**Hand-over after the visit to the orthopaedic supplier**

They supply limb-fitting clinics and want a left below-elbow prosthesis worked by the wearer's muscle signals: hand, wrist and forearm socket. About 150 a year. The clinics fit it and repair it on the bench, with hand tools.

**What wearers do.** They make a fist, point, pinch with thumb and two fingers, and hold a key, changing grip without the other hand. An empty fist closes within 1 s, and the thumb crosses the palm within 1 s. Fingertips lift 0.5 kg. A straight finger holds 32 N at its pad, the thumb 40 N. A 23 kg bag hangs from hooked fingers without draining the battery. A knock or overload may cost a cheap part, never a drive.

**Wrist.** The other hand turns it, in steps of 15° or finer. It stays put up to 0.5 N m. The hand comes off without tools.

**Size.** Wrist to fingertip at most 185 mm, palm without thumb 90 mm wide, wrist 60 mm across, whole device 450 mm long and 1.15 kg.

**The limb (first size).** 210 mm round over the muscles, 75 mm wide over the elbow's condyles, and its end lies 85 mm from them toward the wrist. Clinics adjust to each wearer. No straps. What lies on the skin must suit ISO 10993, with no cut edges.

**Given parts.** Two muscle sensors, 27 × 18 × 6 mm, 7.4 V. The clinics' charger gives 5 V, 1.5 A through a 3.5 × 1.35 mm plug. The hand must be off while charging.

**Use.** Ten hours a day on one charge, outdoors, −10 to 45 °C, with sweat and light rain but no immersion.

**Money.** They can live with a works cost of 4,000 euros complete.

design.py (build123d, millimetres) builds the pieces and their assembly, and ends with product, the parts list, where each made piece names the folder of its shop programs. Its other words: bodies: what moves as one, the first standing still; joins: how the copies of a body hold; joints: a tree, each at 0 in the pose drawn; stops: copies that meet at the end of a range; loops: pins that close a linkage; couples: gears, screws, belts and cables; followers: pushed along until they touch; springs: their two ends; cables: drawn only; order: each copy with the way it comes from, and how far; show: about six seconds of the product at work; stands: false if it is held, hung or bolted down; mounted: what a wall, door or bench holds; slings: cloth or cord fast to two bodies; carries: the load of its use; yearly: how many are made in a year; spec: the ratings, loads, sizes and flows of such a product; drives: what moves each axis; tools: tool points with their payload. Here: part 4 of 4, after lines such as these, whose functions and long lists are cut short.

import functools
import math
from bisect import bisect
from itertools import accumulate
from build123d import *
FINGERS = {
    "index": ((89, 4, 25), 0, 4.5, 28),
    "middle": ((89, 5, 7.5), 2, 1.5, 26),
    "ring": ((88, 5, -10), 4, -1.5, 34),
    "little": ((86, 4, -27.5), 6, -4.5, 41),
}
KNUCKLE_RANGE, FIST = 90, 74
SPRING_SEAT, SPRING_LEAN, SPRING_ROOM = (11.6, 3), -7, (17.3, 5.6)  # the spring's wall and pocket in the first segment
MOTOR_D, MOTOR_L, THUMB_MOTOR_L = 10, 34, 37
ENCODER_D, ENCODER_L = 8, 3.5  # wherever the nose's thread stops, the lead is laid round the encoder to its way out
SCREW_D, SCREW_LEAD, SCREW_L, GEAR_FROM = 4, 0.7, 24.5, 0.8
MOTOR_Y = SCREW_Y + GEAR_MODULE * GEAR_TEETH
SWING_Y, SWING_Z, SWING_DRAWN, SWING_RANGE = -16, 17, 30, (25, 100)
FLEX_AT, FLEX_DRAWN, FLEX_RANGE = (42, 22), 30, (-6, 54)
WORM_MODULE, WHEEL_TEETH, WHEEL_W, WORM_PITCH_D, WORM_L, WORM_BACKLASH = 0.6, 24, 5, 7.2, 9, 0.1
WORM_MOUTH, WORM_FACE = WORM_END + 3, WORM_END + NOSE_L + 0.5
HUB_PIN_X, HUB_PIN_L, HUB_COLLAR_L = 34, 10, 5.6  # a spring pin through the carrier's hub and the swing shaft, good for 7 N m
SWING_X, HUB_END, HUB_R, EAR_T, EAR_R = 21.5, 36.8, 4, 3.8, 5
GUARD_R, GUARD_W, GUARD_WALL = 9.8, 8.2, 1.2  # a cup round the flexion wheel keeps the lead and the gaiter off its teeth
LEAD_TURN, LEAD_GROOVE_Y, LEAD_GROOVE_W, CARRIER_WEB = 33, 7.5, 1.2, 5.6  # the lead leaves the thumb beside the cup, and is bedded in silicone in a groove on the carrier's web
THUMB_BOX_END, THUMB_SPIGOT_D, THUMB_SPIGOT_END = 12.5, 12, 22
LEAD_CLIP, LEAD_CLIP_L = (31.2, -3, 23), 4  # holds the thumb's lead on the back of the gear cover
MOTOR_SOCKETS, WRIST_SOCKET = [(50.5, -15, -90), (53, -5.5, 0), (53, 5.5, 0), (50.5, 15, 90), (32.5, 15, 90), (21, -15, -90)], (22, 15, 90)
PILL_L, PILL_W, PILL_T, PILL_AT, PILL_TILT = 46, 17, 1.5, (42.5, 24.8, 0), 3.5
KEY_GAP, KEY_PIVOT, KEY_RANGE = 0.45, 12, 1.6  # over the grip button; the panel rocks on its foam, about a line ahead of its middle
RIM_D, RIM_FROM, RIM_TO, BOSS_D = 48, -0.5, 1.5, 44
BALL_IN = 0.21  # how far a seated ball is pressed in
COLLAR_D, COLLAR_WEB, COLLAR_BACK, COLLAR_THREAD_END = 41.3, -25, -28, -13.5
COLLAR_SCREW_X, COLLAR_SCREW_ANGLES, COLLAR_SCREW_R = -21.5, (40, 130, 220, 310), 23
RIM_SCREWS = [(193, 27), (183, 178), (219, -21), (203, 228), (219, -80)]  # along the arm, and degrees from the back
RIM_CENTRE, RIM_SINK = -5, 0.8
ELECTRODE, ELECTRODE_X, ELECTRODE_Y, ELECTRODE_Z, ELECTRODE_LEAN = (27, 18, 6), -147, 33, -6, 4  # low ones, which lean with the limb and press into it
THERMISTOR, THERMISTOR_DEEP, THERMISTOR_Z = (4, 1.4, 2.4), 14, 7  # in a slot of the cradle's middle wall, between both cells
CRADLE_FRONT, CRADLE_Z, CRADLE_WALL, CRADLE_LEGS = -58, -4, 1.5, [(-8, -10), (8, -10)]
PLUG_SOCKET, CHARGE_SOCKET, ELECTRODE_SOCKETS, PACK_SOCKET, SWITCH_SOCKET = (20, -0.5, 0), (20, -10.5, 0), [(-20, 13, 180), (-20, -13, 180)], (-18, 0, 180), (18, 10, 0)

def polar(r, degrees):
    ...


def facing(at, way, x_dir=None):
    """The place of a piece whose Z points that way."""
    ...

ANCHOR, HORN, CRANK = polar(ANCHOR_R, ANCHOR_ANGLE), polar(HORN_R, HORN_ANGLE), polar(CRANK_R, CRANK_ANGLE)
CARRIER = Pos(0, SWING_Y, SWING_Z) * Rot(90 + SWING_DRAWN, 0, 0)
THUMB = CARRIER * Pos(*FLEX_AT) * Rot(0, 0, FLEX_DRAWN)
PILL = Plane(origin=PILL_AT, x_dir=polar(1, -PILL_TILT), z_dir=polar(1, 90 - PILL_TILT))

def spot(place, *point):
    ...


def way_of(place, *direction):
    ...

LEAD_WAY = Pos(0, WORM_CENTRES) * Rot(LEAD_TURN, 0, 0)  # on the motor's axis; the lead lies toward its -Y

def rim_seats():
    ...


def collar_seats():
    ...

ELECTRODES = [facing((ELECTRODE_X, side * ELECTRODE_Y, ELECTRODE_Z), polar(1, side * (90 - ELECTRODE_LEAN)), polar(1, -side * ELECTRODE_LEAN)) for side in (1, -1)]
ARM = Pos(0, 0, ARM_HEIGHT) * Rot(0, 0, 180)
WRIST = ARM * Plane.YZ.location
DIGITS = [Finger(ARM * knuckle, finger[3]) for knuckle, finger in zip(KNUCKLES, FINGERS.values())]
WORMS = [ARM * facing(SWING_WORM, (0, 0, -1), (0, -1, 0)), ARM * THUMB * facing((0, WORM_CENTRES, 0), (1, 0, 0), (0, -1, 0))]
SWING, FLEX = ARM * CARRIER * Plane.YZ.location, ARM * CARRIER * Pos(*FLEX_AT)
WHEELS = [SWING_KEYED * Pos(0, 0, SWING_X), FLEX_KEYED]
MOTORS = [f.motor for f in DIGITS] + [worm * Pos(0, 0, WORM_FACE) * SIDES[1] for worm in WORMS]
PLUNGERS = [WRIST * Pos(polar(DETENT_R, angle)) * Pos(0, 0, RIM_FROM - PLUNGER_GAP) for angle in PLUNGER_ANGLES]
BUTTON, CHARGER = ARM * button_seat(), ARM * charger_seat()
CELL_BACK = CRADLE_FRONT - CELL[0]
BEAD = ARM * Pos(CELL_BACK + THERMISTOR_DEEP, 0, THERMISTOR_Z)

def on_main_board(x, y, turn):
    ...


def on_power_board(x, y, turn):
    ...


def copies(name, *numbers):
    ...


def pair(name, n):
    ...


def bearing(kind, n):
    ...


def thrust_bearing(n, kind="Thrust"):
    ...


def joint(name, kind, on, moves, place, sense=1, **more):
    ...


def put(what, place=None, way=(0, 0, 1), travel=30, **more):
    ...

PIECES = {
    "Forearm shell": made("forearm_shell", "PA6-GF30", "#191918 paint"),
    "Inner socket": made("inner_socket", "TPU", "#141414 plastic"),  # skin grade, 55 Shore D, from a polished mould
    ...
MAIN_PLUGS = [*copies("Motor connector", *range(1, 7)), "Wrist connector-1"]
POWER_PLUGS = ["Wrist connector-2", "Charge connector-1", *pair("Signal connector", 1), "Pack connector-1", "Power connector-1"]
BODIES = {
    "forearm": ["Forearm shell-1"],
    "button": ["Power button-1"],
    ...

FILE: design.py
JOINS = [
    *([f"Rim insert-{n}", "Inner socket-1", "press"] for n in range(1, len(RIM_SCREWS) + 1)),  # knurled, and melted in
    *([electrode, "Inner socket-1", "glue"] for electrode in pair("Electrode", 1)),  # a bead of silicone, which can be cut
    *([cell, "Cell cradle-1", "snap"] for cell in pair("Cell", 1)),
    ["Thermistor-1", "Cell cradle-1", "glue"], ["Socket seal-1", "Inner socket-1", "glue"],
    ["Wrist collar-1", "Forearm shell-1", "glue"],  # epoxy spreads the load round the shell's mouth
    ["Coaxial plug-1", "Wrist collar-1", "glue"], ["Coaxial socket-1", "Wrist plate-1", "glue"], ["Key pin-1", "Coupling body-1", "press"],
    *([ring, "Wrist plate-1", "press"] for ring in pair("Wrist bearing inner ring", 1)),  # a k5 seat between shoulder and circlip, drawn at its nominal size
    *([ring, "Coupling body-1", "press"] for ring in pair("Wrist bearing outer ring", 1)),
    *([dowel, "Rear chassis-1", "press"] for dowel in pair("Short pin", 3)),
    *([bush, box, "glue"] for n, box in enumerate(("Rear chassis-1", "Thumb body-1"), 1) for bush in pair("Worm bush", n)),
    ["Thumb bush-1", "Rear chassis-1", "press"], ["Thumb bush-2", "Front chassis-1", "press"], ["Thumb bush-3", "Thumb body-1", "press"], ["Thumb bush-4", "Thumb body-1", "press"],
    *([f"Wheel pin-{n}", f"Worm wheel-{n}", "press"] for n in (1, 2)), ["Hub pin-1", "Thumb carrier-1", "press"], ["Hub pin-1", "Swing shaft-1", "press"],
    ["Thumb axle-1", "Thumb carrier-1", "glue"],  # the spline carries the torque; retaining compound, put on its teeth as they go in, takes up their play
    ["Bearing plug-1", "Rear chassis-1", "glue"], ["Bearing plug-2", "Thumb body-1", "glue"],  # set to the bearings' end play, with thread lock
    *([socket, "Main board-1", "solder"] for socket in MAIN_PLUGS),
    *([socket, "Power board-1", "solder"] for socket in POWER_PLUGS),
    ["Thumb tip-1", "Thumb body-1", "glue"], ["Panel gasket-1", "Back cover-1", "glue"], ["Pill panel-1", "Panel gasket-1", "glue"], ["Palm pad-1", "Palm cover-1", "glue"],
    ["Thumb cover-1", "Thumb tip-1", "press"],  # stretched on
    ["Thumb gaiter-1", "Thumb tip-1", "press"],  # the cuff is stretched into its groove
    ["Thumb gaiter-1", "Thumb cover-1", "glue"],  # spliced edge to edge with primer and flexible cyanoacrylate; both come off with the palm cover when a finger is changed
    ["Thumb gaiter-1", "Palm cover-1", "glue"],  # likewise, all round; the apron only along its outer 2.5 mm, so that the rest of it stretches
    ["Detent disc-1", "Wrist plate-1", "glue"],
    ["Swing gearmotor-1", "Rear chassis-1", "glue"], ["Thumb gearmotor-1", "Thumb body-1", "glue"],  # thread lock
    *([f"Ball plunger-{n}", "Coupling body-1", "glue"] for n in range(1, len(PLUNGERS) + 1)),  # set to their gap once the circlip is on; thread lock also seals the holes
    *([f"Collar screw-{n}", "Wrist collar-1", "glue"] for n in range(1, len(COLLAR_SCREW_ANGLES) + 1)),  # thread lock, which seals the cup
]
JOINTS = [
    joint("wrist", "hinge", "forearm", "hand", WRIST, holds_by=["Plunger ball-1", "Detent disc-1"]),
    joint("power button", "slide", "forearm", "button", BUTTON, -1, range=[0, 1.6]),
    joint("grip key", "hinge", "hand", "grip key", ARM * PILL.location * facing((KEY_PIVOT, 0, -PILL_T), (0, -1, 0)), range=[0, KEY_RANGE], flexes="Panel gasket-1"),  # meets the grip button, then presses it in
    joint("thumb swing", "hinge", "hand", "thumb carrier", SWING * Pos(0, 0, SWING_X), range=[a - SWING_DRAWN for a in SWING_RANGE]),
    joint("thumb flexion", "hinge", "thumb carrier", "thumb", FLEX, -1, range=[FLEX_DRAWN - a for a in FLEX_RANGE[::-1]]),
    joint("swing worm", "hinge", "hand", "swing worm", WORMS[0]),
    joint("thumb worm", "hinge", "thumb", "thumb worm", WORMS[1]),
]
COUPLES = [
    {"follows": "swing worm", "drive": "thumb swing", "ratio": WHEEL_TEETH, "between": ["Worm-1", "Worm wheel-1"]},
    {"follows": "thumb worm", "drive": "thumb flexion", "ratio": WHEEL_TEETH, "between": ["Worm-2", "Worm wheel-2"]},
]
# The motors run free at 18,000 rpm; they give 1.5 mN m rated at 13,500 rpm, and 3.9 at their current limit. Speeds are those of the empty hand.
# Their heads pass 80% (70% at 64:1), worms 35% and lead screws 30%; worms and screws lock themselves.
DRIVES = [
    {"joint": "thumb swing", "by": ["Swing gearmotor-1", "Swing gearmotor shaft-1"], "rated": 0.36, "peak": 0.93, "speed": 118},
    {"joint": "thumb flexion", "by": ["Thumb gearmotor-1", "Thumb gearmotor shaft-1"], "rated": 0.56, "peak": 1.4, "speed": 70},
]
# The thumb finds its zeros at low current: it opens until its body lies on the carrier's bridge, just past its range, then swings back onto the first lug
STOPS = [{"joint": "thumb swing", "at": swing - SWING_DRAWN, "between": ["Thumb carrier-1", "Rear chassis-1"]} for swing in SWING_RANGE]
LOOPS, SPRINGS, FOLLOWERS, FINGER_STEPS = [], [], [], []

for n, place in enumerate(PLUNGERS, 1):
    BODIES[f"detent {n}"] = [f"Plunger ball-{n}"]
    JOINTS.append(joint(f"detent {n}", "slide", "forearm", f"detent {n}", place, -1, range=[-BALL_IN, 0.8 - BALL_IN]))
    FOLLOWERS.append({"joint": f"detent {n}", "between": [f"Plunger ball-{n}", "Detent disc-1"], "toward": -1})

for n, (name, f) in enumerate(zip(FINGERS, DIGITS), 1):
    own = lambda *pieces: [f"{piece}-{n}" for piece in pieces]
    (screw_gear, motor_gear), (middle_pin, horn_pin) = pair("Spur gear", n), pair("Tip pin", n)
    BODIES["hand"] += [*own("Knuckle", "Knuckle cap", "Anchor pin", "Drive housing", "Stop pin", "Screw bush", "Gearmotor", "Thrust bearing housing washer"), *pair("Pivot screw", n)]
    BODIES |= {
        f"{name} finger": [*own("Finger segment", "Finger sleeve", "Return spring", "Shear pin"), *pair("Knuckle bush", n), *pair("Middle bush", n)],
        f"{name} tip": [*own("Fingertip core", "Fingertip cover"), middle_pin, horn_pin],
        f"{name} link": own("Coupling link"),
        f"{name} drive link": own("Drive link", "Short pin"),
        f"{name} nut": own("Drive nut"),
        f"{name} screw": [*own("Lead screw", "Thrust bearing shaft washer"), screw_gear],
        f"{name} motor": [*own("Gearmotor shaft"), motor_gear],
    }
    JOINS += [[*own(a, b), how] for a, b, how in (
        ("Knuckle cap", "Knuckle", "glue"), ("Anchor pin", "Knuckle", "press"), ("Stop pin", "Drive housing", "press"),
        ("Fingertip cover", "Fingertip core", "overmould"), ("Short pin", "Drive link", "press"),
        ("Screw bush", "Drive housing", "glue"), ("Gearmotor", "Drive housing", "glue"))]
    JOINS.append([*own("Finger sleeve", "Finger segment"), "glue"])  # stretched on until its studs drop in, over RTV silicone adhesive on the primed metal
    JOINS.append([*own("Shear pin", "Finger segment"), "glue"])  # weak thread lock, on the thread alone
    JOINS += [[bush, f"Finger segment-{n}", "press"] for bush in pair("Knuckle bush", n) + pair("Middle bush", n)]
    JOINS += [[screw, f"Knuckle-{n}", "glue"] for screw in pair("Pivot screw", n)]  # thread lock
    JOINS += [[pin, f"Fingertip core-{n}", "press"] for pin in (middle_pin, horn_pin)]  # by the knurl
    JOINS += [[screw_gear, f"Lead screw-{n}", "glue"], [motor_gear, f"Gearmotor shaft-{n}", "glue"]]
    across = way_of(f.base, 0, 0, 1)
    JOINTS += [
        joint(f"{name} knuckle", "hinge", "hand", f"{name} finger", f.base, -1, range=[-f.flexion, KNUCKLE_RANGE - f.flexion]),  # an empty fist ends 16 degrees sooner, on the palm
        joint(f"{name} middle joint", "hinge", f"{name} finger", f"{name} tip", f.tip, -1),
        joint(f"{name} link", "hinge", "hand", f"{name} link", f.link, -1),
        joint(f"{name} nut", "slide", "hand", f"{name} nut", f.nut),
        joint(f"{name} drive link", "hinge", f"{name} nut", f"{name} drive link", f.drive_link),  # a pin that the spring keeps at the front end of its slot
        joint(f"{name} screw", "hinge", "hand", f"{name} screw", f.screw),
        joint(f"{name} motor", "hinge", "hand", f"{name} motor", f.motor),
    ]
    LOOPS += [{"between": [f"{name} link", f"{name} tip"], "at": spot(f.tip, HORN), "axis": across},
              {"between": [f"{name} finger", f"{name} drive link"], "at": spot(f.first, CRANK), "axis": across}]
    COUPLES += [{"follows": f"{name} screw", "drive": f"{name} nut", "ratio": 360 / SCREW_LEAD, "between": own("Lead screw", "Drive nut")},
                {"follows": f"{name} motor", "drive": f"{name} screw", "ratio": -1, "between": [motor_gear, screw_gear]}]
    SPRINGS.append({"copy": f"Return spring-{n}", "from": [f"{name} finger", f.wall], "to": [f"{name} link", f.lug]})
    STOPS.append({"joint": f"{name} knuckle", "at": -f.flexion, "between": own("Drive nut", "Stop pin")})  # each finger finds its zero here, at low current
    DRIVES.append({"joint": f"{name} knuckle", "by": own("Gearmotor", "Gearmotor shaft"), "rated": 0.39, "peak": 1, "speed": 90})  # in closing; the spring opens the finger as the nut lets it
    both_sides = lambda piece: [put(copy, f.base, (0, 0, side), 12) for copy, side in zip(pair(piece, n), (-1, 1))]
    FINGER_STEPS += [
        {"group": f"{name} segment", "steps": [put(own("Finger segment")), *both_sides("Knuckle bush"), *both_sides("Middle bush")]},
        {"group": f"{name} fingertip", "steps": [put(own("Fingertip core")), put(own("Fingertip cover"), f.tip, (1, 0, 0), 45)]},  # moulded on in its tool
        {"group": f"{name} nut", "steps": [put(own("Drive nut")), put(own("Drive link"), f.nut), put(own("Short pin"), f.base)]},
        {"group": f"{name} drive", "steps": [put(own("Drive housing")), put(thrust_bearing(n), f.screw), put(own("Lead screw"), f.screw), put(own("Screw bush"), f.screw),
                                             put(f"@{name} nut", f.nut, travel=40), put(own("Stop pin"), f.base, (0, -1, 0)),
                                             put(own("Gearmotor", "Gearmotor shaft"), f.nut, travel=45), put(screw_gear, f.screw), put(motor_gear, f.screw)]},
        {"group": f"{name} finger", "steps": [
            put(own("Knuckle")), put(own("Coupling link"), f.link, (1, 0, 0)), put(own("Anchor pin"), f.base), put(own("Knuckle cap"), f.base, (1, 0, 0)),
            put(f"@{name} segment", f.first, (1, 1, 0), 40), *both_sides("Pivot screw"),
            put(own("Return spring"), f.first, tuple(polar(1, SPRING_LEAN - 90)), 14, aside={f"Coupling link-{n}": way_of(f.first, 8, -22, 0)}),  # swung in on the link's guide
            put(own("Finger sleeve"), f.first, (1, 0, 0), 35),
            put(f"@{name} fingertip", f.tip, (1, 0, 0)), put([middle_pin, horn_pin], f.base), put(f"@{name} drive", f.screw, travel=40), put(own("Shear pin"), f.base)]},
        put(f"@{name} finger", f.base, (0, 1, 0), 60),
        put(copies("Seat screw", *range(3 * n - 2, 3 * n + 1)), f.base, (0, -1, 0), 15),
    ]


def worm_steps(n):
    """All goes in at the plug's end."""
    worm, place, mouth, (inner_bush, outer_bush) = f"Worm-{n}", WORMS[n - 1], (0, 0, -1), pair("Worm bush", n)
    return [{"group": worm, "steps": [put(worm), put(thrust_bearing(2 * n - 1, "Worm thrust"), place), put(thrust_bearing(2 * n, "Worm thrust"), place, mouth)]},
            *(put(piece, place, mouth) for piece in (inner_bush, f"@{worm}", outer_bush, f"Bearing plug-{n}"))]


def board_steps(board, plugs, side):
    return [{"group": board, "steps": [put(board), put(plugs, ARM, side, 12)]}, put(f"@{board}", ARM, side)]


DISTAL, PROXIMAL, DORSAL, PALMAR = (1, 0, 0), (-1, 0, 0), (0, 1, 0), (0, -1, 0)
ORDER = [
    put("Forearm shell-1"),
    put(["Power switch-1", "Power button-1"], BUTTON),
    put("Switch nut-1", path=[way_of(BUTTON, 0, 0, -18), way_of(ARM, 50, 0, 0)]),
    put("Charge socket-1", CHARGER),
    put("Socket nut-1", path=[way_of(CHARGER, 0, 0, -17), way_of(ARM, 0, 0, -6), way_of(ARM, 50, 0, 0)]),
    {"group": "collar", "steps": [put("Wrist collar-1"), put("Coaxial plug-1", WRIST)]},
    put("@collar", WRIST),
    *(put(f"Collar screw-{n}", ARM * seat) for n, seat in enumerate(collar_seats(), 1)),
    {"group": "battery", "steps": [put("Cell cradle-1"), put("Thermistor-1", ARM, PROXIMAL), *board_steps("Power board-1", POWER_PLUGS, PALMAR), put(pair("Short screw", 1), ARM, PALMAR), put(pair("Cell", 1), ARM, PROXIMAL, 60)]},
    put("@battery", ARM, PROXIMAL, 220),  # plugged up behind the elbow's opening, then slid along its rails onto the collar while the leads coil up again
    put(pair("Cover screw", 4), WRIST, travel=40),
    {"group": "socket", "steps": [put("Inner socket-1"), *(put(f"Rim insert-{n}", ARM * seat, travel=10) for n, seat in enumerate(rim_seats(), 1)),
                                  *(put(f"Electrode-{n}", path=[way_of(ARM * place, 0, 0, -20), way_of(ARM, -110, 0, 0)]) for n, place in enumerate(ELECTRODES, 1)),
                                  put("Socket seal-1", ARM, DISTAL, 55)]},
    put("@socket", ARM, PROXIMAL, 130),
    *(put(f"Rim screw-{n}", ARM * seat) for n, seat in enumerate(rim_seats(), 1)),
    {"group": "hand", "steps": [
        put("Wrist plate-1"), put("Detent disc-1", ARM, PROXIMAL), put("Coaxial socket-1", ARM, PROXIMAL),
        {"group": "coupling", "steps": [
            put("Coupling body-1"), put(bearing("Wrist", 1), WRIST), put("Wrist spacer-1", ARM, PROXIMAL), put(bearing("Wrist", 2), ARM, PROXIMAL),
            put("Key pin-1", ARM, DORSAL), put("Wrist seal-1", ARM, PROXIMAL)]},
        put("Wrist ring-1", ARM, PROXIMAL), put("@coupling", ARM, PROXIMAL), put("Wrist shim-1", ARM, PROXIMAL), put("Circlip-1", ARM, PROXIMAL),
        *(put([f"Ball plunger-{n}", f"Plunger ball-{n}"], ARM, PROXIMAL) for n in range(1, len(PLUNGERS) + 1)),
        {"group": "rear chassis", "steps": [put("Rear chassis-1"), put("Thumb bush-1", ARM, DISTAL)]},
        put("@rear chassis", WRIST), put(copies("Wrist screw", 1, 2, 3), WRIST, travel=35),
        {"group": "front chassis", "steps": [put("Front chassis-1"), put("Thumb bush-2", ARM, PROXIMAL)]},
        *worm_steps(1),
        put("Worm wheel-1", ARM, PALMAR), put("Swing shaft-1", ARM, DISTAL), put("Wheel pin-1", WHEELS[0], (0, 1, 0)), put("Thumb carrier-1", ARM, DISTAL), put("Hub pin-1", ARM * CARRIER, (0, 0, -1)),
        put("@front chassis", ARM, DISTAL), put(pair("Short pin", 3), ARM, PALMAR), put(copies("Chassis screw", 1, 2, 3), ARM, DORSAL, 45),
        put(["Swing gearmotor-1", "Swing gearmotor shaft-1"], WORMS[0], travel=45),
        *FINGER_STEPS,
        {"group": "thumb", "steps": [
            put("Thumb body-1"), put("Thumb bush-3", FLEX, (0, 0, -1)), put("Thumb bush-4", FLEX),
            *worm_steps(2), put(["Thumb gearmotor-1", "Thumb gearmotor shaft-1"], WORMS[1], travel=45),
            put("Thumb tip-1", ARM * THUMB, DISTAL, 50), put("Thumb cover-1", ARM * THUMB, DISTAL, 70), put("Worm wheel-2", ARM * THUMB, PALMAR)]},
        put("Gear cover-1", ARM, DORSAL, 40), *board_steps("Main board-1", MAIN_PLUGS, DORSAL), put([*pair("Board screw", 1), "Short screw-3"], ARM, DORSAL),
        put("Palm cover-1", ARM, (0, -1, 1), 50, turn={"at": spot(ARM, 0, -8, 42), "axis": way_of(ARM, *DISTAL), "angle": -20}),  # hooked over the thumb carrier, and swung shut
        put("@thumb", ARM * CARRIER, DORSAL, 40), put("Thumb axle-1", FLEX), put("Wheel pin-2", WHEELS[1], (0, 1, 0)),  # the thumb's lead is plugged in now, with the back still open
        put("Knuckle band-1", ARM, DORSAL, 40), put("Back cover-1", ARM, DORSAL, 40), put("Panel gasket-1", ARM * PILL.location), put("Pill panel-1", ARM * PILL.location),
        put(copies("Cover screw", *range(1, 7)), ARM, PALMAR), put("Palm pad-1", ARM, PALMAR, 15), put("Thumb gaiter-1", ARM * THUMB, DISTAL, 110)]},
    put("@hand", WRIST, travel=40),
]


def on(body_name, place, point, way=None):
    return [body_name, spot(place, *point), *([way_of(place, *way).normalized()] if way else [])]


def via(body_name, *points, place=ARM):
    return [on(body_name, place, point) for point in points]


def into_flat(body_name, socket):
    return on(body_name, socket, (2.6, 0, 0.9), PROXIMAL)


def into_power(socket, y, z=2.2):
    return on("forearm", on_power_board(*socket), (11.5, y, z), PROXIMAL)


def from_bead(z):
    return [on("forearm", BEAD, (x, 0, z), PROXIMAL) for x in (-THERMISTOR[0], -THERMISTOR_DEEP - 0.5)]


def spare_turn(x, radius, start, sense=1):
    """A turn round the forearm's axis, which lets the inner socket out of the shell far enough to reach the plugs."""
    return [(x + k / 3, *tuple(polar(radius, start + sense * 45 * k) + Vector(0, RIM_CENTRE))[:2]) for k in range(1, 8)]


def spare_coil(x, start, end):
    """A flat spiral round the cradle's legs, between two angles. Drawn out, the lead reaches past the elbow's rim."""
    steps, inner, outer = round(abs(end - start) / 45), 14.2, 19
    return [(x, *tuple(polar(inner + (outer - inner) * k / steps, start + (end - start) * k / steps) + Vector(0, RIM_CENTRE))[:2]) for k in range(steps + 1)]

def lead(d, finish, *through):
    """A point without a direction takes that from its neighbours."""
    aimed = [p if len(p) == 3 else [*p, ((through[k + 1][1] - p[1]).normalized() + (p[1] - through[k - 1][1]).normalized()).normalized()] for k, p in enumerate(through)]
    return {"d": d, "finish": finish, "through": aimed}


# Rails: 7.4 V from two cells in series, 3 A lasting and 5.1 A for a second (five motors at their limit), through the fuse and the power button, which cuts every drive;
# 3.3 V, 75 mA from the main board's regulator, for the controller, its radio and the six encoders; 5 V, 1.5 A from the charge socket, whose break contact turns the hand off.
# Forearm: cells with their mid-point on BT1, and the thermistor between its NTC and GND ways; power button on J2, coaxial plug on J3, electrodes on J4 and J5, charge socket on J6 of the power board.
# Hand: coaxial socket (supply and both muscle signals) on J7 of the main board; index and middle motor on J1, J2 (bridge U2); ring and little motor on J3, J4 (U3);
# thumb swing and flexion motor on J5, J6 (U4). Each bridge limits its motor to 1 A.
# The thumb's lead is a round bunch of six finely stranded AWG 32 cores, 0.4 over their insulation, to fit its groove and its clip
FLAT, WIRE = 0.8, 1.2
FINGER_LEADS = [[(62, 13, 25.5), (53, 15.8, 23.5)], [(63, 14.6, 7.5)], [(63, 14.6, -7.5)], [(61, 13, -25.5), (53, 15.6, -23.5)]]
CABLES = [
    *(lead(FLAT, "grey plastic", on("hand", f.base, (-15, MOTOR_Y + ENCODER_D / 2, 0), (-1, 1, 0)), on("hand", f.base, (-19, MOTOR_Y + MOTOR_D / 2 + 0.7, 0), PROXIMAL), *via("hand", *way), into_flat("hand", on_main_board(*socket)))
      for f, way, socket in zip(DIGITS, FINGER_LEADS, MOTOR_SOCKETS)),
    lead(FLAT, "grey plastic", on("hand", MOTORS[4], (-ENCODER_D / 2, 0, 2 - MOTOR_L), PROXIMAL), *via("hand", (23.5, 8, -26.5), (30, 15.3, -23)), into_flat("hand", on_main_board(*MOTOR_SOCKETS[4]))),
    lead(LEAD_GROOVE_W, "grey plastic", on("thumb", ARM * THUMB * LEAD_WAY, (WORM_FACE + THUMB_MOTOR_L - 1, -ENCODER_D / 2, 0), (-1, -1, 0)), *(on("thumb", ARM * THUMB * LEAD_WAY, at, PROXIMAL) for at in ((38, -7.2), (THUMB_BOX_END, -8.1))),
         *via("thumb", (8.4, 1, -4.5), place=ARM * THUMB), *via("thumb carrier", (49.8, 19, -4.8), (49, 10.5, -4.7), (42.5, 7, -4), place=ARM * CARRIER),  # 35 mm free; full opening takes 31
         *(on("thumb carrier", ARM * CARRIER, (x, LEAD_GROOVE_Y, (LEAD_GROOVE_W - GUARD_W) / 2), PROXIMAL) for x in (HUB_END, HUB_END - HUB_COLLAR_L)),
         *via("thumb carrier", (26.3, 11.3, -6), place=ARM * CARRIER), *via("hand", (29.5, -11.2, 33.5), (31.5, -7.3, 26)),  # 29 mm free; full swing takes 22
         *(on("hand", ARM * Pos(LEAD_CLIP), (0, y, 0), DORSAL) for y in (0, LEAD_CLIP_L)), *via("hand", (27.5, 7.5, 24), (22.5, 13, 24.5)), into_flat("hand", on_main_board(*MOTOR_SOCKETS[5]))),
    lead(FLAT, "grey plastic", on("hand", ARM, (RIM_TO, 0, 0), DISTAL), *via("hand", (10, 0.5, 0), (19, 6, -8), (21, 9.5, -18), (21.5, 13.6, -22)), into_flat("hand", on_main_board(*WRIST_SOCKET))),
    lead(FLAT, "grey plastic", on("forearm", ARM, (COLLAR_BACK - 1, 0, 0), PROXIMAL), *via("forearm", (-42, -1, -2), (-53, -4, -1), *spare_coil(-55.8, 170, 870), (-58, -20.3, -3)), into_flat("forearm", on_power_board(*PLUG_SOCKET))),
    lead(FLAT, "grey plastic", on("forearm", CHARGER, (0, 0, -16.5)) + [way_of(ARM, -0.3, 0.5, -1)], *via("forearm", (-49.5, -3, -4.8), (-53.8, 7, -3.5), *spare_coil(-54.7, -5, -815), (-56, -13, -22), (-59, -20, -15.5)),
         into_flat("forearm", on_power_board(*CHARGE_SOCKET))),
    *(lead(FLAT, "grey plastic", on("forearm", ARM * place, (ELECTRODE[0] / 2, -5, ELECTRODE[2] - 0.7), DISTAL), *via("forearm", *way), into_flat("forearm", on_power_board(*socket)))
      for place, way, socket in zip(ELECTRODES, ([(-125, 34, 3), *spare_turn(-119.6, 31.5, 0), (-116.5, 29, -3), (-116, 20, 15), (-116, 4, 21), (-116, -16.5, 13)], [(-125, -34, -15), *spare_turn(-121.6, 29.5, 180), (-118.5, -29.5, -6), (-115, -25, -16)]), ELECTRODE_SOCKETS)),
    *(lead(WIRE, "red plastic", on("forearm", BUTTON, (4 * side, 0, -16)) + [way_of(ARM, -1, 0, -0.5)], *via("forearm", (-49.5 - side, 5 * side - 1, 2.5), *spare_coil(-52.7 - 0.7 * side, 95 - 60 * side, 810), (-52.7 - 0.7 * side, -11 - side, 12 + side), (-52.7 - 0.7 * side, -19.3, 7.3 + 1.7 * side)), into_power(SWITCH_SOCKET, 1.5 * side))
      for side in (1, -1)),
    *(lead(d, finish, on("forearm", ARM, (CELL_BACK, y, z), PROXIMAL), *via("forearm", (-116.2, -12, z), (-118.2, -20, CRADLE_Z + 1.3 * way)), into_power(PACK_SOCKET, -way))
      for d, finish, y, z, way in ((WIRE, "red plastic", -6, -17, -4.5), (WIRE, "black plastic", 6, -11, -1.5), (FLAT, "blue plastic", -6, 3, 1.5))),
    lead(0.5, "yellow plastic", *from_bead(0.5), *via("forearm", (-115, -10, 7), (-118.4, -20, 2)), into_power(PACK_SOCKET, -4.5)),  # thermistor to NTC
    lead(0.5, "black plastic", *from_bead(-0.5), *via("forearm", (-112.5, -9, 5.3), (-112.5, -20, 5), (-116, -26, 0), (-118.5, -24.5, -4.5)), into_power(PACK_SOCKET, 1.5, 3.1)),  # its return, crimped into the GND way
    lead(WIRE, "blue plastic", on("forearm", ARM, (CELL_BACK, 6, 10), PROXIMAL), *via("forearm", (CELL_BACK - 5.5, 0, 10)), on("forearm", ARM, (CELL_BACK, -6, 10), DISTAL)),
]


def grip(flexion, swing, thumb, **others):
    return {**{f"{name} knuckle": others.get(name, flexion) - finger[3] for name, finger in FINGERS.items()}, "thumb swing": swing - SWING_DRAWN, "thumb flexion": FLEX_DRAWN - thumb}


product = {
    "name": "Bionic prosthetic hand with forearm socket",
    "yearly": 150,
    "pieces": PIECES,
    "bodies": BODIES,
    "joins": JOINS,
    "joints": JOINTS,
    "stops": STOPS,
    "loops": LOOPS,
    "couples": COUPLES,
    "followers": FOLLOWERS,
    "springs": SPRINGS,
    "slings": [["Thumb gaiter-1", "hand", "thumb"]],  # a rubber boot between palm and thumb, whose folds open and close
    "drives": DRIVES,
    "tools": [{"on": "Palm pad-1", "at": spot(ARM, 62, -22, 0), "payload_kg": 0.5}],  # what is handled in any pose; more is carried in the hook grip
    "cables": CABLES,
    "order": ORDER,
    "show": [
        {"move": grip(0, 30, 50), "seconds": 0.6},  # open hand
        {"move": grip(FIST, 30, 40), "seconds": 1},  # fist
        {"move": {**grip(FIST, 30, 40, index=0), "wrist": -63}, "seconds": 1},  # point
        {"move": grip(5, 90, 48), "seconds": 1},  # thumb opposed
        {"move": grip(FIST, 90, 10, index=35.4, middle=39), "seconds": 1},  # tripod grip
        {"move": grip(20, 30, 45), "seconds": 0.8},
        {"move": dict.fromkeys([*grip(0, 0, 0), "wrist"], 0), "seconds": 0.8},  # handshake
    ],
    "stands": False,
    "mounted": ["Inner socket-1"],  # worn on the limb
    "carries": [{"on": copies("Fingertip core", 1, 2, 3, 4), "newtons": 226, "way": way_of(ARM, *DISTAL)}],  # 23 kg in a hook grip, with the arm hanging
    "spec": {
        "grams": 940,  # an estimate: 540 g of hand and 400 g of forearm
        "volts": 7.4, "run_hours": 10, "use": "held, outdoor", "celsius": [-10, 45],
        "loads": [{"on": "Fingertip core-1", "newtons": 32, "way": way_of(DIGITS[0].tip, *DORSAL), "at": spot(DIGITS[0].tip, 33, -7.5)},
                  {"on": "Thumb tip-1", "newtons": 40, "way": way_of(ARM * THUMB, *DORSAL), "at": spot(ARM * THUMB, 62, 2)}],
    },
}
